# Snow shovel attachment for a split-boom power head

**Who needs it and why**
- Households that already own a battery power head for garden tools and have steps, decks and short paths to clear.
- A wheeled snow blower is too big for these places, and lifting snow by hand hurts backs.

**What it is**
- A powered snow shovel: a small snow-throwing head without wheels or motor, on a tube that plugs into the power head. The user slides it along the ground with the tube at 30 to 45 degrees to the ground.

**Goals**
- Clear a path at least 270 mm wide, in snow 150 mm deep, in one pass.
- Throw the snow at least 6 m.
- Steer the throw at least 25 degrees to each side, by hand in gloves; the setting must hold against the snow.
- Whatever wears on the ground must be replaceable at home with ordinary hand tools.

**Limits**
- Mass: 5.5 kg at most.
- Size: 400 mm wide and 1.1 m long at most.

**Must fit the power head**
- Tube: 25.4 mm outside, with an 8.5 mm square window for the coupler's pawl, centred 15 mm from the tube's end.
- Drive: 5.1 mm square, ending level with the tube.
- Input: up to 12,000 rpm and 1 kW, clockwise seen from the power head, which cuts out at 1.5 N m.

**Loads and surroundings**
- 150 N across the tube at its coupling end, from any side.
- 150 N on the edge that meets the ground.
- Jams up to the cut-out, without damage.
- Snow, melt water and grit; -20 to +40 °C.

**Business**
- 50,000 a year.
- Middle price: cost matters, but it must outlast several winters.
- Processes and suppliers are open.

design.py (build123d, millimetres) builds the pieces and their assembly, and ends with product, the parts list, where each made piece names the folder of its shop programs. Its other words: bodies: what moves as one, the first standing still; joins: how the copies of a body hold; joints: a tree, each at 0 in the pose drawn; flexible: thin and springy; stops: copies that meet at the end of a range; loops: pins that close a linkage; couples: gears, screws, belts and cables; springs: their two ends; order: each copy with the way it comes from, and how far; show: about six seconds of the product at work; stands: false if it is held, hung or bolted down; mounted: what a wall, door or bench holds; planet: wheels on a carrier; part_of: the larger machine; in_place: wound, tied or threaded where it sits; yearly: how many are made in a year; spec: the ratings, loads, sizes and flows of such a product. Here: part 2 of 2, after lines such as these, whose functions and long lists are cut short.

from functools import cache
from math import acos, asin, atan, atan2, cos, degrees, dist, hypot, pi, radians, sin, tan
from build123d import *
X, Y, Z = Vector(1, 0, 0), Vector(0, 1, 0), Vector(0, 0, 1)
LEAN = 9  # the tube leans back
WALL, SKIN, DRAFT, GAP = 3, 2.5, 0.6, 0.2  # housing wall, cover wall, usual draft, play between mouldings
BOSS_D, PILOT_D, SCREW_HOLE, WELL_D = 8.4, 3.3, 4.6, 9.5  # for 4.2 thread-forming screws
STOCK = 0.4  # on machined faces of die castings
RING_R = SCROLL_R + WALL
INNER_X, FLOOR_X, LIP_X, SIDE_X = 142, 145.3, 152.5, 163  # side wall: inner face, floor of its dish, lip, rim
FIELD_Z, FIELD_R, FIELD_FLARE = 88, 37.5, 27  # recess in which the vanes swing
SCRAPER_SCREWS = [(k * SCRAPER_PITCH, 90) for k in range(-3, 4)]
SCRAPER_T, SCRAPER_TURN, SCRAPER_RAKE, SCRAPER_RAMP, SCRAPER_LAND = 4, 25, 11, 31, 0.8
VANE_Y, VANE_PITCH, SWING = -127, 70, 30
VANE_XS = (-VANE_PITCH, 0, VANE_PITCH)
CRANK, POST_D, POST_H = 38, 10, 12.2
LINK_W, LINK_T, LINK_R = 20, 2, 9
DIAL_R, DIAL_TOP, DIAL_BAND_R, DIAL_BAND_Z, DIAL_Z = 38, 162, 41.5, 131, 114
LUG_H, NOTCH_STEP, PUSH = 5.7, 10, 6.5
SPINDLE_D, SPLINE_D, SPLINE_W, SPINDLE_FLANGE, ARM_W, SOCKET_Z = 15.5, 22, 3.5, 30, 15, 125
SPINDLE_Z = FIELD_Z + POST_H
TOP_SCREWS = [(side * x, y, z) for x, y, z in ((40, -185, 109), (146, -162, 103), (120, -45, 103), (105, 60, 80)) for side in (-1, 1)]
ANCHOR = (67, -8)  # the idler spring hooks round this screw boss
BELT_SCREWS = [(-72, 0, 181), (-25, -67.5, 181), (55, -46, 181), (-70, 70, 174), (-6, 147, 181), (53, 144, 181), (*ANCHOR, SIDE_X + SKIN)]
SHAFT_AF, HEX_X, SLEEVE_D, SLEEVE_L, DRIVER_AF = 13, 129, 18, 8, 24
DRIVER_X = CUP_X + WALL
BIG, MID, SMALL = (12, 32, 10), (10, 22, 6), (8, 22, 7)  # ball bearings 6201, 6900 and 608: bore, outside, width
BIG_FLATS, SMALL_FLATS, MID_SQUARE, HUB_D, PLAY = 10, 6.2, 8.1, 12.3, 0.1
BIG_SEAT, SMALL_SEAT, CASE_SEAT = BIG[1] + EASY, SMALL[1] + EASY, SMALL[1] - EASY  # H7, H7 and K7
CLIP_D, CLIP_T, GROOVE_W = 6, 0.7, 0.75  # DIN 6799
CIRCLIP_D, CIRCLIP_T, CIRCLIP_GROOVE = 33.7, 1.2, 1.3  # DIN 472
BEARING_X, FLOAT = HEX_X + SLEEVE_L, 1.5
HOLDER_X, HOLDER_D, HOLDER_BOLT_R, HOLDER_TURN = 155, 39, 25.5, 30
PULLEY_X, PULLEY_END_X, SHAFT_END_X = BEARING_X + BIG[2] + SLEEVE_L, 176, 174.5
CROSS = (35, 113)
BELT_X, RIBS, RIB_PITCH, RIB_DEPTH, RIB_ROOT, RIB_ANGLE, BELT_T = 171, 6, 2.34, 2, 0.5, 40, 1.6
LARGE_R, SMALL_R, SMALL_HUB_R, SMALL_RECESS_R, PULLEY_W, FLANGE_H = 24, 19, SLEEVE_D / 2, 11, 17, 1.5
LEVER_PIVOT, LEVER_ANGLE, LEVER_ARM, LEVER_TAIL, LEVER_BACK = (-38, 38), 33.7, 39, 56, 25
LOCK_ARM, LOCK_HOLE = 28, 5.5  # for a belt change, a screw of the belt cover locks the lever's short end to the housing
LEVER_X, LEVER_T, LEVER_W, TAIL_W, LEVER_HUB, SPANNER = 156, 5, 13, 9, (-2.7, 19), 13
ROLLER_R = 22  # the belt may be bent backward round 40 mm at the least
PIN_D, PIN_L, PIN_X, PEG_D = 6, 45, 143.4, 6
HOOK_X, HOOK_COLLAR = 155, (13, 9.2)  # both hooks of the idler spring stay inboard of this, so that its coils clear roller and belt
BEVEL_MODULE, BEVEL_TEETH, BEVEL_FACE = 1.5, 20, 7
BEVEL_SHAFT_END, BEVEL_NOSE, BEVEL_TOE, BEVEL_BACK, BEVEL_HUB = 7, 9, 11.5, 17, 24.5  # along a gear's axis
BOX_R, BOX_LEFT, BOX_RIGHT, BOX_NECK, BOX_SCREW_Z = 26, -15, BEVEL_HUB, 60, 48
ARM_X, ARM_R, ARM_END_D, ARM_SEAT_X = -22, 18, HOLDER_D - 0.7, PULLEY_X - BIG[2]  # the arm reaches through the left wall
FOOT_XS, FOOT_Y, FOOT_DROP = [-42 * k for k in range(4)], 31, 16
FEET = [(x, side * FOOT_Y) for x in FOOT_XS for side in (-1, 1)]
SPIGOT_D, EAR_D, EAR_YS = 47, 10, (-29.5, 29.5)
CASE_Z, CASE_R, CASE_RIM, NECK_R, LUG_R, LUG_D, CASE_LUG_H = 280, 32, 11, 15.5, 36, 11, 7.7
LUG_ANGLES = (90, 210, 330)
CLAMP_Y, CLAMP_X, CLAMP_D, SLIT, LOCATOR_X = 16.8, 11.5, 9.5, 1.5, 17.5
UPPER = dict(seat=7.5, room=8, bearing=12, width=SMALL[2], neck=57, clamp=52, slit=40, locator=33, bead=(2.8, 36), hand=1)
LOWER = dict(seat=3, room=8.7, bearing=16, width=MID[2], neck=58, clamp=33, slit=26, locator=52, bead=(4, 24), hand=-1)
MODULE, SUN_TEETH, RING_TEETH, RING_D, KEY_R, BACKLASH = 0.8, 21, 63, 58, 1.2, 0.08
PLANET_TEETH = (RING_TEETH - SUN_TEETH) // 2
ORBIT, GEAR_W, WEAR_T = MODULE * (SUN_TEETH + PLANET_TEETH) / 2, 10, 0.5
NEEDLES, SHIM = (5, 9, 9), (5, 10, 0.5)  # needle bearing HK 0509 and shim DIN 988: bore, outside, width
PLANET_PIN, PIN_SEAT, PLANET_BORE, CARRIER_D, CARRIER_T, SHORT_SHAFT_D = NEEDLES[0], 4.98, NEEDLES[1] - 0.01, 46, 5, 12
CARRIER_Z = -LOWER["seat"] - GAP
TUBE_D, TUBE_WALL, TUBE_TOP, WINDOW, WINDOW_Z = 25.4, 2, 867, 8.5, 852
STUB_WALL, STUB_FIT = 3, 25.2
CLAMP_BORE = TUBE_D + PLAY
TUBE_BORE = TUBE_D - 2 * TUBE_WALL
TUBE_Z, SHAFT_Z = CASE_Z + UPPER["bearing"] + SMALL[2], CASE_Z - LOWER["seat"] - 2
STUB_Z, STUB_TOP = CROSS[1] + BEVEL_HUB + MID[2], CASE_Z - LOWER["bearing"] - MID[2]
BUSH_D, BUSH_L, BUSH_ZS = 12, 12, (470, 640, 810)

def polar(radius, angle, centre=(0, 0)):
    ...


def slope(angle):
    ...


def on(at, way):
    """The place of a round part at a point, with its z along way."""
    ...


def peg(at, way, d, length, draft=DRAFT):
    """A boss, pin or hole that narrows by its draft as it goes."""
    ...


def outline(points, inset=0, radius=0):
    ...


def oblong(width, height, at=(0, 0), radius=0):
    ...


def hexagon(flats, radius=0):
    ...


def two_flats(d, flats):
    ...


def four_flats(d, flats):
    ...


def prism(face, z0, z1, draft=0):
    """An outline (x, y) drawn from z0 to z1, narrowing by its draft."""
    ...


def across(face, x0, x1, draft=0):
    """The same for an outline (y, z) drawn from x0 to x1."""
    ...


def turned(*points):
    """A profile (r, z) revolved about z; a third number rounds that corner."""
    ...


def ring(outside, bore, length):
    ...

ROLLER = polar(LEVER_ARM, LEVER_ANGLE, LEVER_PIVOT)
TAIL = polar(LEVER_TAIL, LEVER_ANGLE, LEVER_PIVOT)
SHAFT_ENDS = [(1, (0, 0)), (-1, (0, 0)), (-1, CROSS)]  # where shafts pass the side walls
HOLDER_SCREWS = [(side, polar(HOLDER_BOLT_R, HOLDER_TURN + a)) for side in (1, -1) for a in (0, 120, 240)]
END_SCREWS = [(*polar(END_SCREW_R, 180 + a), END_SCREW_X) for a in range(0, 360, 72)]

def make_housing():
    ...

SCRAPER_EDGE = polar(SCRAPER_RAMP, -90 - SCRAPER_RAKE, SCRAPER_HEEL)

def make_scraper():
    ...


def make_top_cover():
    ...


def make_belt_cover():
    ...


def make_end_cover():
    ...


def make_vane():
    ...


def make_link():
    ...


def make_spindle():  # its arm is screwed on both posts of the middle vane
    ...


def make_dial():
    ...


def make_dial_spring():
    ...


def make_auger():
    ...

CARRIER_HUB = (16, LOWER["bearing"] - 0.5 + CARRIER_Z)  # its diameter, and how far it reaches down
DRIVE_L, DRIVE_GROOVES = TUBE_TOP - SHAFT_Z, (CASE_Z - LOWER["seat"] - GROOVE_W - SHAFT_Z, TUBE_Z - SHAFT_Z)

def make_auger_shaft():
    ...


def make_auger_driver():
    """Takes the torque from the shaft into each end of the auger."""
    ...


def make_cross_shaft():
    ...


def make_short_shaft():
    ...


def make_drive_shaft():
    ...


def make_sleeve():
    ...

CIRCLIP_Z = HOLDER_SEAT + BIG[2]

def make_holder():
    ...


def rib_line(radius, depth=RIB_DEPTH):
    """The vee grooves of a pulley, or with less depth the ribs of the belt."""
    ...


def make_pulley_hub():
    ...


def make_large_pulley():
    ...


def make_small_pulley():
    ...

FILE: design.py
def make_belt():
    wheels = [((0, 0), LARGE_R), (CROSS, SMALL_R), (ROLLER, -ROLLER_R - BELT_T)]
    runs = list(zip(wheels, wheels[1:] + wheels[:1]))
    outward = [degrees(atan2(b[1] - a[1], b[0] - a[0]) - asin((rb - ra) / dist(a, b))) - 90 for (a, ra), (b, rb) in runs]
    with BuildLine() as path:
        for k, ((a, ra), (b, rb)) in enumerate(runs):
            run = Line(polar(ra, outward[k], a), polar(rb, outward[k], b))
            TangentArc(run @ 1, polar(rb, outward[(k + 1) % 3], b), tangent=run % 1)
    half = RIBS * RIB_PITCH / 2
    section = outline([(BELT_T, -half), (BELT_T, half), (0.03, half), *rib_line(0.03, RIB_DEPTH - 0.3)[::-1], (0.03, -half)])
    with BuildPart() as belt:
        start = Plane(polar(LARGE_R, outward[0]), x_dir=polar(1, outward[0]), z_dir=polar(1, outward[0] - 90))
        sweep(start.location * section, path.wire())
    return belt.part

IDLER_Z = BELT_X - SMALL[2] / 2 - LEVER_X  # the idler's bearing stands here on the lever


def lever_casting():
    with BuildPart() as lever:
        add(prism(oblong(LOCK_ARM + LEVER_ARM, LEVER_W - 0.3, ((LEVER_ARM - LOCK_ARM) / 2, 0)), 0, LEVER_T, 1.5))
        add(peg((-LOCK_ARM, 0, 0), Z, LEVER_W, LEVER_T, 1.5))
        add([prism(oblong(LEVER_TAIL - LEVER_ARM, TAIL_W - 0.3, ((LEVER_ARM + LEVER_TAIL) / 2, 0)), 0, LEVER_T, 1.5), peg((LEVER_TAIL, 0, 0), Z, TAIL_W, LEVER_T, 1.5)])
        add([peg((0, 0, 0), Z, 16, LEVER_T, 1.5), *[peg((x, 0, 0), -Z, 16, -LEVER_HUB[0], 1.5) for x in (0, LEVER_ARM)]])
        add(prism(hexagon(SPANNER), LEVER_T, LEVER_HUB[1], 1.2))  # a spanner here swings the lever off the belt
        add([peg((LEVER_ARM, 0, 0), Z, 16, IDLER_Z - 2, 1.5), peg((LEVER_ARM, 0, IDLER_Z - 2), Z, HUB_D, 2, 1.5)])
        add([peg((LEVER_TAIL, 0, 0), -Z, d, LEVER_X - x, 1.5) for d, x in ((PEG_D, FLOOR_X + 1), (TAIL_W, HOOK_X))])  # the spring hooks round this peg, under its shoulder
        add(lever_cores(), mode=Mode.SUBTRACT)
    return lever.part


def lever_cores():
    return [peg((0, 0, LEVER_HUB[0]), Z, PIN_D - 0.5, LEVER_HUB[1] - LEVER_HUB[0], 1.5), peg((LEVER_ARM, 0, LEVER_HUB[0]), Z, 6.2, IDLER_Z - LEVER_HUB[0], 2),
            peg((-LOCK_ARM, 0, 0), Z, LOCK_HOLE, LEVER_T, 1.5)]


def make_lever():
    with BuildPart() as lever:
        add(lever_casting())
        add([peg((x, 0, -5), Z, d, 30, 0) for x, d in ((0, PIN_D + 0.05), (LEVER_ARM, SMALL[0]))], mode=Mode.SUBTRACT)
    return lever.part


def make_roller():
    """Moulded over its bearing, with a lip on each side."""
    w, seat, b, rim = PULLEY_W / 2, SMALL[1] / 2, SMALL[2] / 2, ROLLER_R - SKIN
    half = [(ROLLER_R, 0), (ROLLER_R - 0.1, w), (rim, w), (rim - 0.1, 1.3, 0.8), (seat + SKIN, 1.3, 0.8), (seat + SKIN - 0.1, b + 1.5), (seat - 1.5, b + 1.5), (seat - 1.5, b), (seat, b)]
    with BuildPart() as roller:
        add(turned(*half, *[(r, -z, *radius) for r, z, *radius in half[:0:-1]]))
    return roller.part


SPRING_WIRE = 2
SPRING_X = HOOK_X - SPRING_WIRE / 2
SPRING_WAY = (Vector(0, *ANCHOR) - Vector(0, *TAIL)).normalized()
SPRING_ENDS = (Vector(-SPRING_X, *TAIL) - SPRING_WAY * PEG_D / 2, Vector(-SPRING_X, *ANCHOR) + SPRING_WAY * BOSS_D / 2)  # inside its hooks
IDLER_SPRING = dict(wire=SPRING_WIRE, outer=16, active_coils=28, free_length=81, fitted_length=round((SPRING_ENDS[1] - SPRING_ENDS[0]).length, 2))


def make_idler_spring():
    return ring(IDLER_SPRING["outer"], IDLER_SPRING["outer"] - 2 * IDLER_SPRING["wire"], IDLER_SPRING["fitted_length"])


# ---------------------------------------------------------------- gears


def flank(module, count, root, tip, thin):
    """Points (radius, angle from the tooth's middle) up an involute flank of 20 degrees."""
    pressure = radians(20)
    base = module * count / 2 * cos(pressure)
    involute = lambda a: tan(a) - a
    half = (pi / 2 - thin / module) / count + involute(pressure)
    return [(r, degrees(half - involute(acos(base / max(r, base))))) for r in (root + (tip - root) * k / 4 for k in range(5))]


def toothed(count, points):
    step, (root, foot), (tip, land) = 360 / count, points[0], points[-1]
    with BuildSketch() as sketch:
        with BuildLine():
            for a in (k * step for k in range(count)):
                for way in (-1, 1):
                    curve = [polar(r, a + way * half) for r, half in points]
                    ThreePointArc(curve[:3])
                    ThreePointArc(curve[2:])
                ThreePointArc([polar(tip, a + way * land) for way in (-1, 0, 1)])
                ThreePointArc([polar(root, a + turn) for turn in (foot, step / 2, step - foot)])
        make_face()
    return sketch.face()


def spur(count):
    pitch = MODULE * count / 2
    return toothed(count, flank(MODULE, count, pitch - 1.25 * MODULE, pitch + MODULE, BACKLASH))


def square_bore():
    return four_flats(MID[0] + PLAY, MID_SQUARE + PLAY)


SUN_H, RING_H = LOWER["seat"] + UPPER["bearing"] - GAP, LOWER["seat"] + UPPER["seat"] - WEAR_T - PLAY
CARRIER_RECESS, WEAR_RING = (14, 2.3), (RING_D - GAP, 21)
PLANETS = [polar(ORBIT, a) for a in (0, 120, 240)]


def make_sun():
    with BuildPart() as sun:
        extrude(spur(SUN_TEETH), GEAR_W, Z)
        add(peg((0, 0, 0), Z, HUB_D, SUN_H, 0))
        extrude(two_flats(SMALL[0] + PLAY, SMALL_FLATS + PLAY), SUN_H, Z, mode=Mode.SUBTRACT)
    return sun.part


def make_planet(bore=PLANET_BORE):
    with BuildPart() as planet:
        extrude(spur(PLANET_TEETH), NEEDLES[2], Z)
        Hole(bore / 2)
    return planet.part


def make_ring_gear():
    pitch = MODULE * RING_TEETH / 2
    with BuildPart() as gear:
        with BuildSketch():
            Circle((RING_D - PLAY) / 2)
            with PolarLocations(RING_D / 2, 3):
                Circle(KEY_R)
            add(toothed(RING_TEETH, flank(MODULE, RING_TEETH, pitch - 0.7 * MODULE, pitch + 1.25 * MODULE, -BACKLASH)), mode=Mode.SUBTRACT)
        extrude(amount=RING_H)
    return gear.part


def make_wear_plate():
    """Lies on the ring gear and keeps the planets off the aluminium."""
    return ring(*WEAR_RING, WEAR_T)


def make_carrier(pin=PIN_SEAT):
    with BuildPart() as carrier:
        add([peg((0, 0, 0), -Z, CARRIER_D, CARRIER_T, 0), peg((0, 0, 0), -Z, *CARRIER_HUB, 0)])
        add([peg((0, 0, 0), -Z, *CARRIER_RECESS, 0), prism(square_bore(), 0, -CARRIER_HUB[1])], mode=Mode.SUBTRACT)
        with Locations(PLANETS):
            Hole(pin / 2)
    return carrier.part


BEVEL_R = BEVEL_MODULE * BEVEL_TEETH / 2

def make_bevel_gear(hub=BEVEL_HUB):
    """Straight mitre gear, its apex at the origin. Its nose stands clear of the teeth, so that a clip can slide in under it."""
    cone = BEVEL_R * 2**0.5
    heel = flank(BEVEL_MODULE, BEVEL_TEETH * 2**0.5, cone - 1.25 * BEVEL_MODULE, cone + BEVEL_MODULE, 1.5 * BACKLASH)
    section = lambda z: Pos(0, 0, z) * toothed(BEVEL_TEETH, [(z * tan(pi / 4 + atan(r / cone - 1)), half * 2**0.5) for r, half in heel])
    toe, back = (cone - BEVEL_FACE) * 2**0.5, 2 * BEVEL_R
    with BuildPart() as gear:
        loft([section(BEVEL_TOE - 3), section(BEVEL_BACK + 1)], ruled=True)
        add(turned((0, BEVEL_TOE), (toe - BEVEL_TOE, BEVEL_TOE), (toe - 9, 9), (back - 9, 9), (back - BEVEL_BACK, BEVEL_BACK), (0, BEVEL_BACK)), mode=Mode.INTERSECT)
        add([turned((0, BEVEL_BACK), (8, BEVEL_BACK), (6.4, hub), (0, hub)), peg((0, 0, BEVEL_TOE), -Z, 17.4, BEVEL_TOE - BEVEL_NOSE, 2)])
        add(prism(square_bore(), 0, hub), mode=Mode.SUBTRACT)
    return gear.part

# ---------------------------------------------------------------- bevel box and gear case


def neck_core(seat, width, top, bore):
    # the cast bore of a neck, with stock for the seats of bearing and tube
    step, r, tube = seat + width + STOCK, SMALL[1] / 2, bore / 2 - 0.25
    return turned((0, seat - 9), (8.6, seat - 9), (9, seat + STOCK), (r - 0.7, seat + STOCK, 0.6), (r - STOCK, step), (tube - (top - step) * slope(1.2), step, 0.6), (tube, top), (0, top))


def neck_seats(seat, width, bearing, bore):
    return [peg((0, 0, seat), Z, bearing, 60, 0), peg((0, 0, seat + width), Z, bore, 60, 0)]


BOX_BORE, BOX_SCREW_Y, SPOT_D, MOUTH_D, MOUTH_L = STUB_FIT - 0.06, -18.3, 10, SPIGOT_D + 0.03, WALL + 0.5
ARM_SHOULDER_X = ARM_SEAT_X - PLAY  # the cross shaft's end play
RIGHTWARD = Rot(0, 90, 0)  # lays z along x


def box_chamber():
    """The room for bevel gears and cross shaft, and the plate's screw holes."""
    r, end = SPIGOT_D / 2 - STOCK, -ARM_SHOULDER_X - STOCK
    room = turned((0, BOX_RIGHT), (r, BOX_RIGHT), (r - 1, BOX_LEFT, 3), (ARM_R - SKIN, ARM_X, 3), (13.2, end), (0, end))
    return (RIGHTWARD * room).fuse(*[peg((BOX_RIGHT, y, 0), -X, 3.8, 11, 1.5) for y in EAR_YS])


def arm_core():
    """The cast seat of the bearing behind the small pulley."""
    r, seat = BIG[1] / 2, -ARM_SHOULDER_X - STOCK
    return RIGHTWARD * turned((0, seat), (r - 0.8, seat, 0.8), (r - 0.3, -PULLEY_X), (0, -PULLEY_X))


def box_wells():
    return [turned((0, -FOOT_DROP), (2.6, -FOOT_DROP), (2.7, WALL - FOOT_DROP), (5, WALL - FOOT_DROP, 0.4), (5.4, 0), (0, 0)).moved(Pos(*at)) for at in FEET]


def box_casting():  # barrel, arm and neck in one, so that metal holds both shafts in line
    end, flare = ARM_END_D / 2, 4 - ARM_SEAT_X
    with BuildPart() as box:
        add(RIGHTWARD * turned((0, BOX_RIGHT), (BOX_R, BOX_RIGHT), (BOX_R - 1, BOX_LEFT - 1, 5), (ARM_R, ARM_X - 1, 2), (16, flare + 4, 2), (end, flare), (end, -PULLEY_X), (0, -PULLEY_X)))
        add([peg((0, 0, 15), Z, TUBE_D + 7.4, BOX_NECK - 15, 1), prism(oblong(10, 5.5, (0, -16.5), 1.5), 15, BOX_SCREW_Z + 7, 1)])
        for y in EAR_YS:
            add(across(oblong(1.5 * EAR_D, EAR_D, (y - y / abs(y) * EAR_D / 4, 0), EAR_D / 2 - 0.2), BOX_RIGHT, BOX_RIGHT - 14))
        for x, y in FEET:
            add([peg((x, y, 0), -Z, 15.5, FOOT_DROP, 1.5), prism(oblong(4.4, FOOT_Y - 10, (x, y * 0.55)), 0, 3 - FOOT_DROP, 1.5)])
        add([box_chamber(), arm_core(), neck_core(BEVEL_HUB, MID[2], BOX_NECK, BOX_BORE), *box_wells()], mode=Mode.SUBTRACT)
    return box.part


def make_bevel_box():
    with BuildPart() as box:
        add(box_casting())
        add(neck_seats(BEVEL_HUB, MID[2], SMALL_SEAT, BOX_BORE), mode=Mode.SUBTRACT)
        add([peg((-ARM_SHOULDER_X, 0, 0), -X, BIG_SEAT, 20, 0), peg((BOX_RIGHT, 0, 0), -X, MOUTH_D, MOUTH_L, 0)], mode=Mode.SUBTRACT)
        add([peg((0, 0, BOX_SCREW_Z), -Y, 5, 25, 0), peg((0, BOX_SCREW_Y, BOX_SCREW_Z), -Y, SPOT_D, 2, 0)], mode=Mode.SUBTRACT)
    return box.part


def plate_core():
    r = SMALL[1] / 2
    return turned((0, -WALL), (8.8, -WALL), (9, STOCK), (r - 0.7, STOCK, 0.6), (r - 0.3, SMALL[2]), (0, SMALL[2]))


def plate_casting():  # shuts the greased box and carries the cross shaft's right bearing
    spigot, boss = SPIGOT_D / 2 + STOCK, SMALL[1] / 2 + WALL
    with BuildPart() as plate:
        with BuildSketch(Plane.XY.offset(-STOCK)):
            Circle(BOX_R)
            SlotCenterToCenter(EAR_YS[1] - EAR_YS[0], EAR_D)
        extrude(amount=WALL)
        add(peg((0, 0, -STOCK), -Z, 2 * spigot, WALL - STOCK, 2))
        add(turned((boss + 0.3, 0, 0.8), (spigot - WALL, 0, 0.8), (spigot - WALL + 0.2, WALL), (boss, WALL)), mode=Mode.SUBTRACT)
        add(peg((0, 0, 0), Z, 2 * boss + 0.3, SMALL[2], 3))
        add([plate_core(), *[peg((x, 0, -STOCK), Z, SCREW_HOLE, WALL, 0) for x in EAR_YS]], mode=Mode.SUBTRACT)
    return plate.part


def make_box_plate():
    with BuildPart() as plate:
        add(plate_casting())
        add([Pos(0, 0, -WALL) * ring(80, SPIGOT_D, WALL), peg((0, 0, 0), Z, SMALL_SEAT, SMALL[2], 0)], mode=Mode.SUBTRACT)
    return plate.part


LUGS = [polar(LUG_R, a) for a in LUG_ANGLES]


def case_room(half):
    # the cast room for the gears, with pockets for the ring's keys and leads for the screws
    r, seat = RING_D / 2 - STOCK, half["seat"] - STOCK
    with BuildPart() as room:
        add(turned((0, -STOCK), (r, -STOCK), (r - 0.3, seat, 0.8), (r - 2.6, seat), (r - 2.9, half["room"], 0.8), (0, half["room"])))
        add([peg((*polar(RING_D / 2, a), -STOCK), Z, 2 * KEY_R + 1, half["seat"] + 0.6, 2) for a in LUG_ANGLES])
        add([peg((*at, -STOCK), Z, 3, CASE_LUG_H + STOCK, 1.5) for at in LUGS])
    return room.part


def case_casting(half):
    """Half a gear case, its neck along z; hand is the side of the clamp screws' heads."""
    (bead, bead_top), clamp = half["bead"], half["clamp"]
    with BuildPart() as case:
        add(turned((0, -STOCK), (CASE_R, -STOCK), (CASE_R - 0.3, CASE_RIM, 2), (NECK_R, CASE_RIM + 2, 2.5), (NECK_R, half["neck"]), (0, half["neck"])))
        add([Rot(0, 0, a) * prism(oblong(2 * LUG_D, LUG_D, (LUG_R - LUG_D / 2, 0), LUG_D / 2 - 0.5), -STOCK, CASE_LUG_H, 1.5) for a in LUG_ANGLES])
        add(peg((0, bead - NECK_R - 2, CASE_RIM), Z, 2 * bead, bead_top - CASE_RIM, 0))
        for way in (X, -X):
            add([peg((0, y, clamp), way, CLAMP_D, CLAMP_X, 1.5) for y in (-CLAMP_Y, CLAMP_Y)])
            add([peg((0, y, clamp), way, 3.2, CLAMP_X, -1.5) for y in (-CLAMP_Y, CLAMP_Y)], mode=Mode.SUBTRACT)
            if half is LOWER:
                add(Plane.XZ.location * prism(outline([(way.X * x, z) for x, z in ((14, CASE_RIM), (29, CASE_RIM), (14, CASE_RIM + 9))]), -2, 2) & across(oblong(3.2, 60), way.X * 14, way.X * 29, 1.5))
        add(peg((half["hand"] * LOCATOR_X, 0, half["locator"]), X * -half["hand"], 9, 4, -3))
        add([case_room(half), neck_core(half["bearing"], half["width"], half["neck"], CLAMP_BORE)], mode=Mode.SUBTRACT)
    return case.part


def make_case(half):
    with BuildPart() as case:
        add(case_casting(half))
        split(bisect_by=Plane.XY)
        add([peg((0, 0, 0), Z, RING_D, half["seat"], 0), *neck_seats(half["bearing"], half["width"], CASE_SEAT, CLAMP_BORE)], mode=Mode.SUBTRACT)
        add(prism(oblong(SLIT, 60), half["slit"], half["neck"]), mode=Mode.SUBTRACT)
        add([peg((*at, 0), Z, 4.5 if half is UPPER else 4, CASE_LUG_H, 0) for at in LUGS], mode=Mode.SUBTRACT)
        for d, way in ((5.5, half["hand"]), (5, -half["hand"])):  # clearance, then M5
            add([peg((0, y, half["clamp"]), X * way, d, CLAMP_X, 0) for y in (-CLAMP_Y, CLAMP_Y)], mode=Mode.SUBTRACT)
        add(peg((0, 0, half["locator"]), X * half["hand"], 4, LOCATOR_X, 0), mode=Mode.SUBTRACT)
    return case.part


def make_upper_case():
    return make_case(UPPER)


def make_lower_case():
    return make_case(LOWER)


# ---------------------------------------------------------------- tube

TUBE_HOLE, STUB_HOLE = (4.5, CASE_Z + UPPER["locator"] - TUBE_Z), (5.5, CROSS[1] + BOX_SCREW_Z - STUB_Z)
STUB_LOCK = (TUBE_HOLE[0], CASE_Z - LOWER["locator"] - STUB_Z)
STUB_FIT_L, STUB_LEAD = CROSS[1] + BOX_NECK + 1 - STUB_Z, (0.3, 2)
BARB_Z, BARB_W, BARB_H, BARB_HOLE = -20, 3, 0.7, 5  # on the end sleeve, from the end of the tube
WINDOW_R = 1  # the cutter's radius


def make_tube():
    with BuildPart() as tube:
        add(ring(TUBE_D, TUBE_BORE, TUBE_TOP - TUBE_Z))
        with BuildSketch(Plane.XZ):
            with Locations((0, WINDOW_Z - TUBE_Z)):
                RectangleRounded(WINDOW, WINDOW, WINDOW_R)
        extrude(amount=TUBE_D, mode=Mode.SUBTRACT)
        add([peg((0, 0, TUBE_HOLE[1]), X, TUBE_HOLE[0], TUBE_D, 0), peg((0, 0, TUBE_TOP - TUBE_Z + BARB_Z), Y, BARB_HOLE, TUBE_D, 0)], mode=Mode.SUBTRACT)
    return tube.part


def make_stub_tube():
    with BuildPart() as tube:
        add(ring(TUBE_D, TUBE_D - 2 * STUB_WALL, STUB_TOP - STUB_Z))
        fit = STUB_FIT / 2
        add(turned((fit - STUB_LEAD[0], 0), (TUBE_D, 0), (TUBE_D, STUB_FIT_L), (fit, STUB_FIT_L), (fit, STUB_LEAD[1])), mode=Mode.SUBTRACT)
        add([peg((0, 0, z), way, d, TUBE_D, 0) for (d, z), way in ((STUB_HOLE, -Y), (STUB_LOCK, X))], mode=Mode.SUBTRACT)
    return tube.part


END_SLEEVE, SLEEVE_BORE = (-24, 5), (8.2, 8.5)  # its ends, from the end of the tube, and its inner radius at each


def make_end_sleeve():
    (low, high), fit, rim = END_SLEEVE, TUBE_BORE / 2 - PLAY, TUBE_D / 2
    with BuildPart() as sleeve:
        add(turned((SLEEVE_BORE[0], low), (fit - 0.6, low), (fit, low + 2), (fit, 0), (rim, 0), (rim, 2), (rim - 0.8, 2.8), (fit - 0.5, 2.8), (fit - 0.8, high), (SLEEVE_BORE[1], high)))
        barb = [(fit - 1, BARB_Z - 1.5), (fit - 0.2, BARB_Z - 1.5), (fit + BARB_H, BARB_Z + 1), (fit + BARB_H, BARB_Z + 1.5), (fit - 1, BARB_Z + 1.5)]
        add(across(outline(barb), -BARB_W / 2, BARB_W / 2))
        add([prism(oblong(1.5, 10, (x, fit)), low, low + 15) for x in (-3.5, 3.5)], mode=Mode.SUBTRACT)
        add(Plane.XZ.location * prism(oblong(WINDOW + 0.5, WINDOW + 0.5, (0, WINDOW_Z - TUBE_TOP), WINDOW_R), TUBE_D / 2, 0, 1), mode=Mode.SUBTRACT)  # lets the pawl through
    return sleeve.part


def make_mount():  # moulded round its bush, and squeezed by an eighth in the tube
    r, seat, lip = TUBE_BORE / 2 + 0.65, BUSH_D / 2, 1.5
    half = [(seat, BUSH_L / 2), (seat - 1, BUSH_L / 2), (seat - 0.9, BUSH_L / 2 + lip), (r - 1.5, BUSH_L / 2 + lip), (r, BUSH_L / 2 - 1)]
    with BuildPart() as mount:
        add(turned(*[(a, BUSH_L / 2 + z) for a, z in half], *[(a, BUSH_L / 2 - z) for a, z in half[::-1]]))
    return mount.part


def make_bush():
    return ring(BUSH_D, SMALL[0] + PLAY, BUSH_L)


# ---------------------------------------------------------------- standard parts


def tapping_screw(d, length):
    r = 0.95 * d
    with BuildPart() as screw:
        add(turned((0, -length), (0.1 * d, -length), (d / 2, 0.8 * d - length), (d / 2, 0), (r, 0), (r, 0.48 * d), (0.62 * d, 0.83 * d), (0, 0.83 * d)))
        add([Rot(0, 0, a) * prism(oblong(d, 0.2 * d), 0.4 * d, d) for a in (0, 90)], mode=Mode.SUBTRACT)
    return screw.part


def cap_screw(d, length):
    r, key = {4: (3.5, 3), 5: (4.25, 4), 6: (5, 5), 8: (6.5, 6)}[d]
    with BuildPart() as screw:
        add(turned((0, -length), (0.38 * d, -length), (d / 2, 0.12 * d - length), (d / 2, 0), (r, 0), (r, 0.9 * d), (r - 0.1 * d, d), (0, d)))
        add(prism(hexagon(key), 0.45 * d, d), mode=Mode.SUBTRACT)
    return screw.part


def bearing_rings(bore, outside, width):
    between = bore + 0.32 * (outside - bore)
    return ring(outside, between + 0.6, width), ring(between, bore, width)


def e_clip():
    with BuildPart() as clip:
        add(ring(2 * CLIP_D, CLIP_D, CLIP_T))
        add(prism(outline([(0, -2.6), (0, 2.6), (-3, 2.6), (-7, 4), (-7, -4), (-3, -2.6)]), 0, CLIP_T), mode=Mode.SUBTRACT)
    return clip.part


def circlip():
    with BuildPart() as clip:
        add(ring(CIRCLIP_D, CIRCLIP_D - 5, CIRCLIP_T))
        add(prism(oblong(CIRCLIP_D, 7, (CIRCLIP_D / 2, 0)), 0, CIRCLIP_T), mode=Mode.SUBTRACT)
    return clip.part


def dowel(d, length):
    return peg((0, 0, 0), Z, d, length, 0)


# ---------------------------------------------------------------- assembly

HEAD = Pos(0, 0, RING_R) * Rot(-LEAN, 0, 0)
AUGER = HEAD * Rot(LEAN, 0, 0)
BOX, CASE = HEAD * Pos(0, *CROSS), HEAD * Pos(0, CROSS[0], CASE_Z)
GEARS = CASE * Rot(0, 0, LUG_ANGLES[0])
LEFTWARD = Rot(0, -90, 0)  # lays a shaft's z along -x
AUGER_SHAFT, CROSS_SHAFT = AUGER * LEFTWARD, BOX * LEFTWARD * Rot(0, 0, 180 / BEVEL_TEETH)
SHORT_SHAFT = BOX * Rot(0, 0, LUG_ANGLES[0])
CROSS_GEAR = CROSS_SHAFT * Rot(180, 0, 0)  # right of the short shaft, which gives the auger its sense
LEVER = HEAD * Plane((-LEVER_X, *LEVER_PIVOT), x_dir=(0, *polar(1, LEVER_ANGLE)), z_dir=-X).location
IDLER = LEVER * Pos(LEVER_ARM, 0, IDLER_Z)
VANE_WASHER_T, END_WASHER_T = 1, 3


def up(z):
    return Pos(0, 0, z)


def point(x, y, z):
    return (HEAD * Pos(x, y, z)).position


def way(x, y, z):
    return point(x, y, z) - point(0, 0, 0)


if __name__ == "__main__":
    vane, holder, sleeve, bevel_gear, planet, mount, bush = make_vane(), make_holder(), make_sleeve(), make_bevel_gear(), make_planet(), make_mount(), make_bush()
    screw, holder_screw, foot_screw = tapping_screw(4.2, 16), tapping_screw(4.2, 13), tapping_screw(4.8, 16)
    end_screw, case_screw, upper_screw, lower_screw = cap_screw(6, 16), cap_screw(4, 20), cap_screw(5, 25), cap_screw(5, 30)
    vane_washer, end_washer, clip, planet_pin = ring(15, 5.3, VANE_WASHER_T), ring(17, 6.4, END_WASHER_T), e_clip(), dowel(PLANET_PIN, 14)
    (big_outer, big_inner), (mid_outer, mid_inner), (small_outer, small_inner) = (bearing_rings(*size) for size in (BIG, MID, SMALL))
    needles, shim, driver, locator = ring(NEEDLES[1], NEEDLES[0] + 0.03, NEEDLES[2]), ring(SHIM[1], SHIM[0] + PLAY, SHIM[2]), make_auger_driver(), cap_screw(4, 8)
    bigs = [HEAD * on((side * x, *centre), X * side) for (side, centre), x in zip(SHAFT_ENDS, (BEARING_X + FLOAT, BEARING_X, ARM_SEAT_X))]
    mids = [CASE * up(-LOWER["bearing"] - MID[2]), BOX * up(BEVEL_HUB)]
    smalls = [CASE * up(UPPER["bearing"]), CROSS_GEAR * up(BEVEL_HUB), IDLER]
    ends = [HEAD * on((side * (BEARING_X + FLOAT + BIG[2] if side > 0 else PULLEY_END_X), *centre), X * side) for side, centre in SHAFT_ENDS]
    holders = [HEAD * Plane((side * HOLDER_X, 0, 0), x_dir=(0, *polar(1, HOLDER_TURN)), z_dir=X * side).location for side in (1, -1)]
    posts = [HEAD * Pos(x, VANE_Y - y, FIELD_Z + POST_H) for y in (CRANK, 0) for x in VANE_XS if x]
    drive_shaft = GEARS * up(SHAFT_Z - CASE_Z)
    assembly = Compound(children=[
        HEAD * make_housing(),  # Housing-1
        HEAD * make_top_cover(),  # Top cover-1
        HEAD * make_belt_cover(),  # Belt cover-1
        HEAD * make_end_cover(),  # End cover-1
        HEAD * make_scraper(),  # Scraper-1
        *[HEAD * Pos(at) * screw for at in TOP_SCREWS],  # Top screw
        *[HEAD * on((-x, y, z), -X) * screw for y, z, x in BELT_SCREWS],  # Belt cover screw
        *[HEAD * on((x, y, z), X) * screw for y, z, x in END_SCREWS],  # End cover screw
        *[HEAD * on((x, y, -SCRAPER_T), -Z) * screw for x, y in SCRAPER_SCREWS],  # Scraper screw
        *[HEAD * Pos(x, VANE_Y, FIELD_Z) * vane for x in VANE_XS],  # Vane
        HEAD * Pos(0, VANE_Y - CRANK, FIELD_Z + POST_H - LINK_T - GAP) * make_link(),  # Link-1
        *[post * vane_washer for post in posts],  # Vane washer
        *[post * up(VANE_WASHER_T) * screw for post in posts],  # Vane screw
        *[HEAD * Pos(0, VANE_Y - y, SPINDLE_Z + SKIN) * screw for y in (CRANK, 0)],  # Vane screw
        HEAD * Pos(0, VANE_Y, SPINDLE_Z) * make_spindle(),  # Spindle-1
        HEAD * Pos(0, VANE_Y, SPINDLE_Z + SKIN) * make_dial_spring(),  # Dial spring-1
        HEAD * Pos(0, VANE_Y, DIAL_Z) * make_dial(),  # Dial-1
        AUGER * make_auger(),  # Auger-1
        AUGER_SHAFT * make_auger_shaft(),  # Auger shaft-1
        *[AUGER_SHAFT * up(z) * driver for z in (-HEX_X, DRIVER_X)],  # Auger driver
        *[AUGER_SHAFT * up(z) * sleeve for z in (-BEARING_X - FLOAT, HEX_X, PULLEY_X - SLEEVE_L)],  # Sleeve
        *[place * holder for place in holders],  # Bearing holder
        holders[1] * up(CIRCLIP_Z + PLAY / 2) * circlip(),  # Circlip-1
        *[HEAD * on((side * (HOLDER_X + WALL), *at), X * side) * holder_screw for side, at in HOLDER_SCREWS],  # Holder screw
        *[place * big_outer for place in bigs],  # Big bearing outer
        *[place * big_inner for place in bigs],  # Big bearing inner
        *[place * end_washer for place in ends],  # End washer
        *[place * up(END_WASHER_T) * end_screw for place in ends],  # End screw

        AUGER_SHAFT * up(BELT_X) * make_pulley_hub(),  # Pulley hub-1
        AUGER_SHAFT * up(BELT_X) * make_large_pulley(),  # Large pulley-1
        CROSS_SHAFT * up(BELT_X) * make_small_pulley(),  # Small pulley-1
        HEAD * Plane.YZ.offset(-BELT_X).location * make_belt(),  # Belt-1
        HEAD * on((-PIN_X, *LEVER_PIVOT), -X) * dowel(PIN_D, PIN_L),  # Lever pin-1
        LEVER * make_lever(),  # Idler lever-1
        IDLER * up(SMALL[2]) * cap_screw(8, 20),  # Idler screw-1
        IDLER * up(SMALL[2] / 2) * make_roller(),  # Idler roller-1

        HEAD * on(SPRING_ENDS[0], SPRING_WAY) * make_idler_spring(),  # Idler spring-1
        BOX * make_bevel_box(),  # Bevel box-1
        *[BOX * Pos(x, y, WALL - FOOT_DROP) * foot_screw for x, y in FEET],  # Foot screw
        BOX * Plane.YZ.offset(BOX_RIGHT).location * make_box_plate(),  # Box plate-1
        *[BOX * on((BOX_RIGHT + WALL - STOCK, y, 0), X) * holder_screw for y in EAR_YS],  # Plate screw
        CROSS_SHAFT * make_cross_shaft(),  # Cross shaft-1
        SHORT_SHAFT * make_short_shaft(),  # Short shaft-1
        *[place * bevel_gear for place in (SHORT_SHAFT, CROSS_GEAR)],  # Bevel gear
        *[place * mid_outer for place in mids],  # Mid bearing outer
        *[place * mid_inner for place in mids],  # Mid bearing inner
        *[place * small_outer for place in smalls],  # Small bearing outer
        *[place * small_inner for place in smalls],  # Small bearing inner
        *[place * clip for place in (BOX * up(BEVEL_NOSE - PLAY - CLIP_T), CROSS_GEAR * up(BEVEL_HUB + SMALL[2] + PLAY))],  # Clip
        *[drive_shaft * up(z) * clip for z in (DRIVE_GROOVES[0] + GROOVE_W - CLIP_T, DRIVE_GROOVES[1])],  # Clip
        HEAD * Pos(0, CROSS[0], STUB_Z) * make_stub_tube(),  # Stub tube-1
        BOX * on((0, BOX_SCREW_Y, BOX_SCREW_Z), -Y) * cap_screw(5, 8),  # Box screw-1
        CASE * Rot(0, 180, 0) * make_lower_case(),  # Lower case-1
        CASE * make_upper_case(),  # Upper case-1
        *[CASE * Pos(*at, CASE_LUG_H) * case_screw for at in LUGS],  # Case screw
        *[CASE * on((CLAMP_X, y, UPPER["clamp"]), X) * upper_screw for y in (-CLAMP_Y, CLAMP_Y)],  # Upper clamp screw
        *[CASE * on((CLAMP_X, y, -LOWER["clamp"]), X) * lower_screw for y in (-CLAMP_Y, CLAMP_Y)],  # Lower clamp screw
        *[CASE * on((LOCATOR_X, 0, z), X) * locator for z in (UPPER["locator"], -LOWER["locator"])],  # Locating screw
        GEARS * up(CARRIER_Z) * make_carrier(),  # Carrier-1
        *[GEARS * Pos(*at, CARRIER_Z - CARRIER_T) * planet_pin for at in PLANETS],  # Planet pin
        *[GEARS * Pos(*at, CARRIER_Z) * shim for at in PLANETS],  # Thrust washer
        *[GEARS * Pos(*at, CARRIER_Z + SHIM[2]) * planet for at in PLANETS],  # Planet
        *[GEARS * Pos(*at, CARRIER_Z + SHIM[2]) * needles for at in PLANETS],  # Needle bearing
        GEARS * up(RING_H - LOWER["seat"]) * make_wear_plate(),  # Wear plate-1
        GEARS * up(-LOWER["seat"]) * make_ring_gear(),  # Ring gear-1
        GEARS * up(-LOWER["seat"]) * make_sun(),  # Sun gear-1
        drive_shaft * make_drive_shaft(),  # Drive shaft-1
        HEAD * Pos(0, CROSS[0], TUBE_Z) * make_tube(),  # Tube-1
        *[HEAD * Pos(0, CROSS[0], z) * mount for z in BUSH_ZS],  # Bush mount
        *[HEAD * Pos(0, CROSS[0], z) * bush for z in BUSH_ZS],  # Bush
        HEAD * Pos(0, CROSS[0], TUBE_TOP) * make_end_sleeve(),  # End sleeve-1
    ])


def copies(name, *numbers):
    return [f"{name}-{n}" for n in numbers]


def every(name, count):
    return copies(name, *range(1, count + 1))


def made(name, material, finish):
    return {name: {"folder": name.lower().replace(" ", "_"), "material": material, "finish": finish}}


def put(names, side, travel, **more):
    return {"put": names if isinstance(names, list) else [names], "from": side, "travel": travel, **more}


def bearing(size, number):
    return [f"{size} bearing outer-{number}", f"{size} bearing inner-{number}"]


def hinge(name, parent, body, at, axis, **more):
    return {"name": name, "type": "hinge", "on": parent, "moves": body, "at": at, "axis": axis, **more}


UP, DOWN, LEFT, RIGHT, FRONT = way(0, 0, 1), way(0, 0, -1), -X, X, way(0, -1, 0)
CLIP_SIDE = (CROSS_GEAR * Pos(1, 0, 0)).position - CROSS_GEAR.position
GREEN, DARK, CAST, STEEL = "#6fc234 plastic", "#38383a plastic", "aluminium", "steel"
REDUCTION = SUN_TEETH / (SUN_TEETH + RING_TEETH)

product = {
    "name": "Snow shovel attachment",
    "yearly": 50000,
    "part_of": "split-boom power head",
    "stands": False,
    "mounted": ["Tube-1"],
    "pieces": {
        # the PP is an impact copolymer, which stays tough in frost
        **made("Housing", "PP", DARK), **made("Top cover", "PP", "#c4c4c6 plastic"), **made("Belt cover", "PP", "#4a4a4c plastic"), **made("End cover", "PP", DARK),
        **made("Scraper", "HDPE", DARK), **made("Auger", "PP", GREEN), **made("Vane", "PP", "#4a4a4c plastic"), **made("Dial", "PP", GREEN),
        **made("Spindle", "acetal (POM)", "black plastic"), **made("Link", "steel DC01", "zinc steel"), **made("Wear plate", "spring steel", STEEL),
        **made("Dial spring", "stainless steel 304", "stainless steel"), **made("Idler spring", "stainless steel 304", "stainless steel"),
        **made("Auger shaft", "steel C45", "zinc steel"), **made("Cross shaft", "steel C45", "zinc steel"),
        **made("Short shaft", "alloy steel 42CrMo4", STEEL), **made("Drive shaft", "alloy steel 42CrMo4", "blackened steel"),
        **made("Sleeve", "sintered stainless steel", "stainless steel"), **made("Pulley hub", "sintered steel", "blackened steel"), **made("Small pulley", "sintered steel", "blackened steel"),
        **made("Large pulley", "PA6-GF30", "black plastic"), **made("Idler roller", "PA6-GF30", "black plastic"), **made("End sleeve", "PA6", "black plastic"),
        **made("Bearing holder", "aluminium A380", CAST), **made("Idler lever", "aluminium A380", CAST), **made("Bevel box", "aluminium A380", CAST),
        **made("Upper case", "aluminium A380", CAST), **made("Lower case", "aluminium A380", CAST), **made("Box plate", "aluminium A380", CAST),
        **made("Sun gear", "sintered steel", STEEL), **made("Planet", "sintered steel", STEEL), **made("Ring gear", "sintered steel", STEEL),
        **made("Carrier", "sintered steel", STEEL), **made("Bevel gear", "case-hardening steel 16MnCr5", STEEL),
        **made("Tube", "aluminium 6061-T6", "aluminium"), **made("Stub tube", "aluminium 6061-T6", "aluminium"),
        **made("Auger driver", "sintered stainless steel", "stainless steel"), **made("Bush", "sintered bronze", "bronze"), **made("Bush mount", "rubber NBR", "black rubber"),
        **{name: {"bought": "TAPPING 4.2x16"} for name in ("Top screw", "Belt cover screw", "End cover screw", "Scraper screw", "Vane screw")},
        "Holder screw": {"bought": "TAPPING 4.2x13"}, "Plate screw": {"bought": "TAPPING 4.2x13"}, "Foot screw": {"bought": "TAPPING 4.8x16"},
        # all machine screws come with a thread-locking patch, which their names cannot say
        "End screw": {"bought": "ISO4762 M6x16"}, "Idler screw": {"bought": "ISO4762 M8x20"}, "Box screw": {"bought": "ISO4762 M5x8"},
        **{name: {"bought": f"ISO4762 {size}", "finish": "blackened steel"}
           for name, size in (("Case screw", "M4x20"), ("Locating screw", "M4x8"), ("Upper clamp screw", "M5x25"), ("Lower clamp screw", "M5x30"))},
        "Vane washer": {"bought": "large washer ISO 7093 5.3 x 15 x 1", "material": "steel", "finish": "zinc steel", "grams": 1.2},
        "End washer": {"bought": "thick washer DIN 7349 6.4 x 17 x 3", "material": "steel", "finish": "zinc steel", "grams": 4.6},
        # sealed on both sides and with C3 clearance (2RS C3), which their names cannot say
        **{f"{size} bearing {part}": {"bought": f"BEARING {number}"} for size, number in (("Big", 6201), ("Mid", 6900), ("Small", 608)) for part in ("outer", "inner")},
        "Clip": {"bought": "DIN6799 6"}, "Lever pin": {"bought": "ISO2338 6x45"},
        "Circlip": {"bought": "internal circlip DIN 472 32 x 1.2", "material": "spring steel", "finish": "blackened steel", "grams": 2.2, "flexible": True},
        "Planet pin": {"bought": "hardened dowel pin ISO 8734 5 h6 x 14", "material": "hardened steel", "finish": "steel", "grams": 2.2},
        "Needle bearing": {"bought": "drawn cup needle bearing HK 0509, 5 x 9 x 9", "material": "hardened steel", "finish": "steel", "grams": 2},
        "Thrust washer": {"bought": "hardened shim washer DIN 988 5 x 10 x 0.5", "material": "hardened steel", "finish": "steel", "grams": 0.2},
        "Belt": {"bought": "ribbed belt 6 PJ 381", "material": "rubber", "finish": "black rubber", "grams": 18},
    },
    "bodies": {
        "frame": ["Housing-1"],
        "drive shaft": ["Drive shaft-1", "Sun gear-1", "Small bearing inner-1", *copies("Clip", 3, 4)],
        "carrier": ["Carrier-1", *every("Planet pin", 3), *every("Thrust washer", 3), "Short shaft-1", *every("Mid bearing inner", 2), "Bevel gear-1", "Clip-1"],
        **{f"planet {n}": [f"Planet-{n}", f"Needle bearing-{n}"] for n in (1, 2, 3)},
        "cross shaft": ["Cross shaft-1", "Bevel gear-2", "Clip-2", "Small bearing inner-2", "Big bearing inner-3", "Small pulley-1", "End washer-3", "End screw-3"],
        "auger": ["Auger-1", "Auger shaft-1", *every("Auger driver", 2), *every("Sleeve", 3), *every("Big bearing inner", 2), "Pulley hub-1", "Large pulley-1", *every("End washer", 2), *every("End screw", 2)],
        "lever": ["Idler lever-1", "Idler screw-1", "Small bearing inner-3"],
        "roller": ["Idler roller-1", "Small bearing outer-3"],
        "middle vane": ["Vane-2", "Spindle-1", *copies("Vane screw", 5, 6)],
        "left vane": ["Vane-1", *copies("Vane washer", 1, 3), *copies("Vane screw", 1, 3)],
        "right vane": ["Vane-3", *copies("Vane washer", 2, 4), *copies("Vane screw", 2, 4)],
        "link": ["Link-1"],
        "dial": ["Dial-1"],
    },
    "joins": [
        ["Small bearing outer-1", "Upper case-1", "press"], ["Mid bearing outer-1", "Lower case-1", "press"], ["Mid bearing inner-2", "Short shaft-1", "press"],
        ["Small bearing inner-2", "Cross shaft-1", "press"], ["Big bearing inner-3", "Cross shaft-1", "press"], ["Circlip-1", "Bearing holder-2", "snap"],
        *[[f"Needle bearing-{n}", f"Planet-{n}", "press"] for n in (1, 2, 3)],
        *[[f"Clip-{n}", seat, "snap"] for n, seat in enumerate(("Short shaft-1", "Cross shaft-1", "Drive shaft-1", "Drive shaft-1"), 1)],
        *[[pin, "Carrier-1", "press"] for pin in every("Planet pin", 3)],
        *[[f"Bush mount-{n}", other, how] for n in (1, 2, 3) for other, how in (("Tube-1", "press"), (f"Bush-{n}", "overmould"))],
        ["Lever pin-1", "Housing-1", "press"], ["End sleeve-1", "Tube-1", "snap"], ["Stub tube-1", "Bevel box-1", "press"],
        ["Large pulley-1", "Pulley hub-1", "overmould"], ["Idler roller-1", "Small bearing outer-3", "overmould"],
        ["Upper case-1", "Tube-1", "clamp"], ["Lower case-1", "Stub tube-1", "clamp"],
    ],
    "joints": [
        hinge("drive", "frame", "drive shaft", CASE.position, UP),
        hinge("carrier", "frame", "carrier", CASE.position, UP),
        *[hinge(f"planet {n}", "carrier", f"planet {n}", (GEARS * Pos(at)).position, UP) for n, at in enumerate(PLANETS, 1)],
        hinge("cross shaft", "frame", "cross shaft", BOX.position, X),
        hinge("auger", "frame", "auger", HEAD.position, X),
        hinge("tensioner", "frame", "lever", LEVER.position, X, range=[0, LEVER_BACK]),
        hinge("idler", "lever", "roller", IDLER.position, X),
        hinge("vanes", "frame", "middle vane", point(0, VANE_Y, FIELD_Z), UP, range=[-SWING, SWING], after={"push": -PUSH}, holds_by=["Dial-1", "Top cover-1"]),
        {"name": "push", "type": "slide", "on": "middle vane", "moves": "dial", "at": point(0, VANE_Y, SOCKET_Z), "axis": UP, "range": [-PUSH, 0]},
        hinge("link", "middle vane", "link", point(0, VANE_Y - CRANK, FIELD_Z + POST_H - 1), UP),  # this and the outer vanes have no range of their own: the loops take them through the same swing
        *[hinge(body, "frame", body, point(x, VANE_Y, FIELD_Z), UP) for body, x in (("left vane", -VANE_PITCH), ("right vane", VANE_PITCH))],
    ],
    "loops": [{"between": ["link", body], "at": point(x, VANE_Y - CRANK, FIELD_Z + POST_H - 1), "axis": UP} for body, x in (("left vane", -VANE_PITCH), ("right vane", VANE_PITCH))],
    "stops": [
        *[{"joint": "vanes", "at": end, "between": ["Vane-2", "Housing-1"]} for end in (-SWING, SWING)],
        {"joint": "push", "at": 0, "between": ["Dial-1", "Top cover-1"]},
        {"joint": "push", "at": -PUSH, "between": ["Dial-1", "Spindle-1"]},
        {"joint": "tensioner", "at": 0, "between": ["Idler roller-1", "Belt-1"]},  # on a new belt; the lever follows it as it stretches
        {"joint": "tensioner", "at": LEVER_BACK, "between": ["Idler lever-1", "Housing-1"]},
    ],
    "couples": [
        {"follows": "carrier", "drive": "drive", "ratio": REDUCTION, "between": ["Planet-1", "Sun gear-1"], "planet": True},
        *[{"follows": f"planet {n}", "drive": "drive", "ratio": (REDUCTION - 1) * SUN_TEETH / PLANET_TEETH, "between": [f"Planet-{n}", "Sun gear-1"], "planet": True} for n in (1, 2, 3)],
        {"follows": "cross shaft", "drive": "carrier", "ratio": -1, "between": ["Bevel gear-2", "Bevel gear-1"]},
        {"follows": "auger", "drive": "cross shaft", "between": ["Large pulley-1", "Small pulley-1"], "belt": "Belt-1"},
        {"follows": "idler", "drive": "cross shaft", "between": ["Idler roller-1", "Small pulley-1"], "belt": "Belt-1", "crossed": True},
    ],
    "springs": [
        {"copy": "Dial spring-1", "from": ["middle vane", point(0, VANE_Y, SPINDLE_Z + SKIN)], "to": ["dial", point(0, VANE_Y, SOCKET_Z)]},
        {"copy": "Idler spring-1", "from": ["lever", point(*SPRING_ENDS[0])], "to": ["frame", point(*SPRING_ENDS[1])]},
    ],
    "order": [
        {"put": ["Housing-1"]},
        put(every("Vane", 3), DOWN, 90), put("Link-1", UP, 20), put(every("Vane washer", 4), UP, 20), put("Spindle-1", UP, 20), put(every("Vane screw", 6), UP, 70),
        # the bevel box is built, and its stub tube pressed in, on the bench
        {"group": "box", "steps": [
            {"put": ["Bevel box-1"]}, {"put": ["Bevel gear-1"], "path": [DOWN * 15, RIGHT * 50]},
            {"group": "short shaft", "steps": [{"put": ["Short shaft-1"]}, put(bearing("Mid", 2), DOWN, 30)]},
            put("@short shaft", UP, 60), put("Clip-1", RIGHT, 40), put("Stub tube-1", UP, 140), put("Box screw-1", FRONT, 15),
            {"group": "cross shaft", "steps": [{"put": ["Cross shaft-1"]}, put(bearing("Big", 3), LEFT, 40)]},
            put("@cross shaft", LEFT, 200), put("Bevel gear-2", RIGHT, 35), put("Box plate-1", RIGHT, 20), put(every("Plate screw", 2), RIGHT, 20),
            put(bearing("Small", 2), RIGHT, 15), put("Clip-2", CLIP_SIDE, 35)]},
        {"put": ["@box"], "path": [RIGHT * 40, UP * 90]}, put(every("Foot screw", len(FEET)), UP, 50),
        {"group": "auger", "steps": [{"put": ["Auger-1"]}, put("Auger driver-1", RIGHT, 20), put("Auger driver-2", LEFT, 20)]},
        put("@auger", DOWN, 170), put("Bearing holder-1", RIGHT, 50), put("Bearing holder-2", LEFT, 50),
        put(every("Holder screw", 3), RIGHT, 30), put(copies("Holder screw", 4, 5, 6), LEFT, 40),
        put("Auger shaft-1", LEFT, 330), put("Sleeve-1", RIGHT, 45), put("Sleeve-2", LEFT, 60), put(bearing("Big", 1), RIGHT, 40), put(bearing("Big", 2), LEFT, 50), put("Circlip-1", LEFT, 40),
        put("End washer-1", RIGHT, 30), put("End screw-1", RIGHT, 35), put("Sleeve-3", LEFT, 40),
        {"group": "pulley", "steps": [{"put": ["Pulley hub-1"]}, put("Large pulley-1", LEFT, 30)]},  # moulded on, not slid on
        put("@pulley", LEFT, 35), put("Small pulley-1", LEFT, 35), put(copies("End washer", 2, 3), LEFT, 15), put(copies("End screw", 2, 3), LEFT, 25),
        put("Lever pin-1", LEFT, 40),
        {"group": "roller", "steps": [{"put": bearing("Small", 3)}, put("Idler roller-1", LEFT, 20)]},  # moulded on, not slid on
        put("Idler lever-1", LEFT, 45), put("Idler spring-1", LEFT, 40), put("@roller", LEFT, 20), put("Idler screw-1", LEFT, 30),
        {"put": ["Belt-1"], "in_place": "wound"},  # endless: rolled over the flanges while the lever is held at its stop
        put("Dial spring-1", UP, 65), put("Dial-1", UP, 50), put("Top cover-1", UP, 250), put(every("Top screw", len(TOP_SCREWS)), UP, 100),
        put("Belt cover-1", LEFT, 35), put(every("Belt cover screw", len(BELT_SCREWS)), LEFT, 50),
        put("End cover-1", RIGHT, 20), put(every("End cover screw", len(END_SCREWS)), RIGHT, 25),
        put("Scraper-1", DOWN, 90), put(every("Scraper screw", len(SCRAPER_SCREWS)), DOWN, 30),
        {"group": "lower", "steps": [{"put": ["Lower case-1"]}, put(bearing("Mid", 1), DOWN, 45)]},
        put("@lower", UP, 55), put("Locating screw-2", RIGHT, 15), put(every("Lower clamp screw", 2), RIGHT, 35),
        {"group": "carrier", "steps": [{"put": ["Carrier-1"]}, put(every("Planet pin", 3), UP, 15)]},
        *[{"group": f"planet {n}", "steps": [{"put": [f"Planet-{n}"]}, put(f"Needle bearing-{n}", UP, 12)]} for n in (1, 2, 3)],
        put("@carrier", UP, 20), put("Ring gear-1", UP, 15), put(every("Thrust washer", 3), UP, 15), *[put(f"@planet {n}", UP, 15) for n in (1, 2, 3)],
        put("Wear plate-1", UP, 10),  # greased here, like the bevel gears; the grease is no piece
        {"group": "upper", "steps": [
            {"put": ["Upper case-1"]}, put(bearing("Small", 1), UP, 50),
            {"group": "shaft", "steps": [{"put": ["Drive shaft-1"]}, put("Clip-4", -FRONT, 15)]},
            put("@shaft", UP, 70), put("Sun gear-1", DOWN, 25), put("Clip-3", -FRONT, 45)]},
        put("@upper", UP, 20), put(every("Case screw", 3), UP, 25),
        *[{"group": f"bush {n}", "steps": [{"put": [f"Bush-{n}"]}, put(f"Bush mount-{n}", UP, 20)]} for n in (1, 2, 3)],  # moulded on, not slid on
        {"group": "tube", "steps": [{"put": ["Tube-1"]}, *[put(f"@bush {n}", UP, TUBE_TOP - z + 5) for n, z in enumerate(BUSH_ZS, 1)], put("End sleeve-1", UP, 30)]},
        put("@tube", UP, 580), put("Locating screw-1", RIGHT, 15), put(every("Upper clamp screw", 2), RIGHT, 30),
    ],
    "show": [
        {"move": {"push": -PUSH}, "seconds": 0.3}, {"move": {"vanes": SWING}, "seconds": 0.6}, {"move": {"vanes": -SWING}, "seconds": 1},
        {"move": {"push": 0}, "seconds": 0.3}, {"move": {"drive": -5760}, "seconds": 4, "steady": True},
    ],
    "spec": {
        "watts": 1000, "grams": 4600,
        "loads": [
            {"joint": "drive", "newton_metres": 1.5}, {"joint": "auger", "newton_metres": 7.5},  # a jam: nearly twice the rated torque
            {"on": "Vane-2", "newtons": 60, "way": X, "at": point(0, VANE_Y - 67, FIELD_Z - 35)},  # a hand's 4 N m on the dial, against an iced fin
            {"on": "Scraper-1", "newtons": 150, "way": Y, "at": point(0, *SCRAPER_EDGE)},
            {"on": "Housing-1", "newtons": 100, "way": Y, "at": point(LIP_X, -RING_R, 0)},
        ],
    },
}
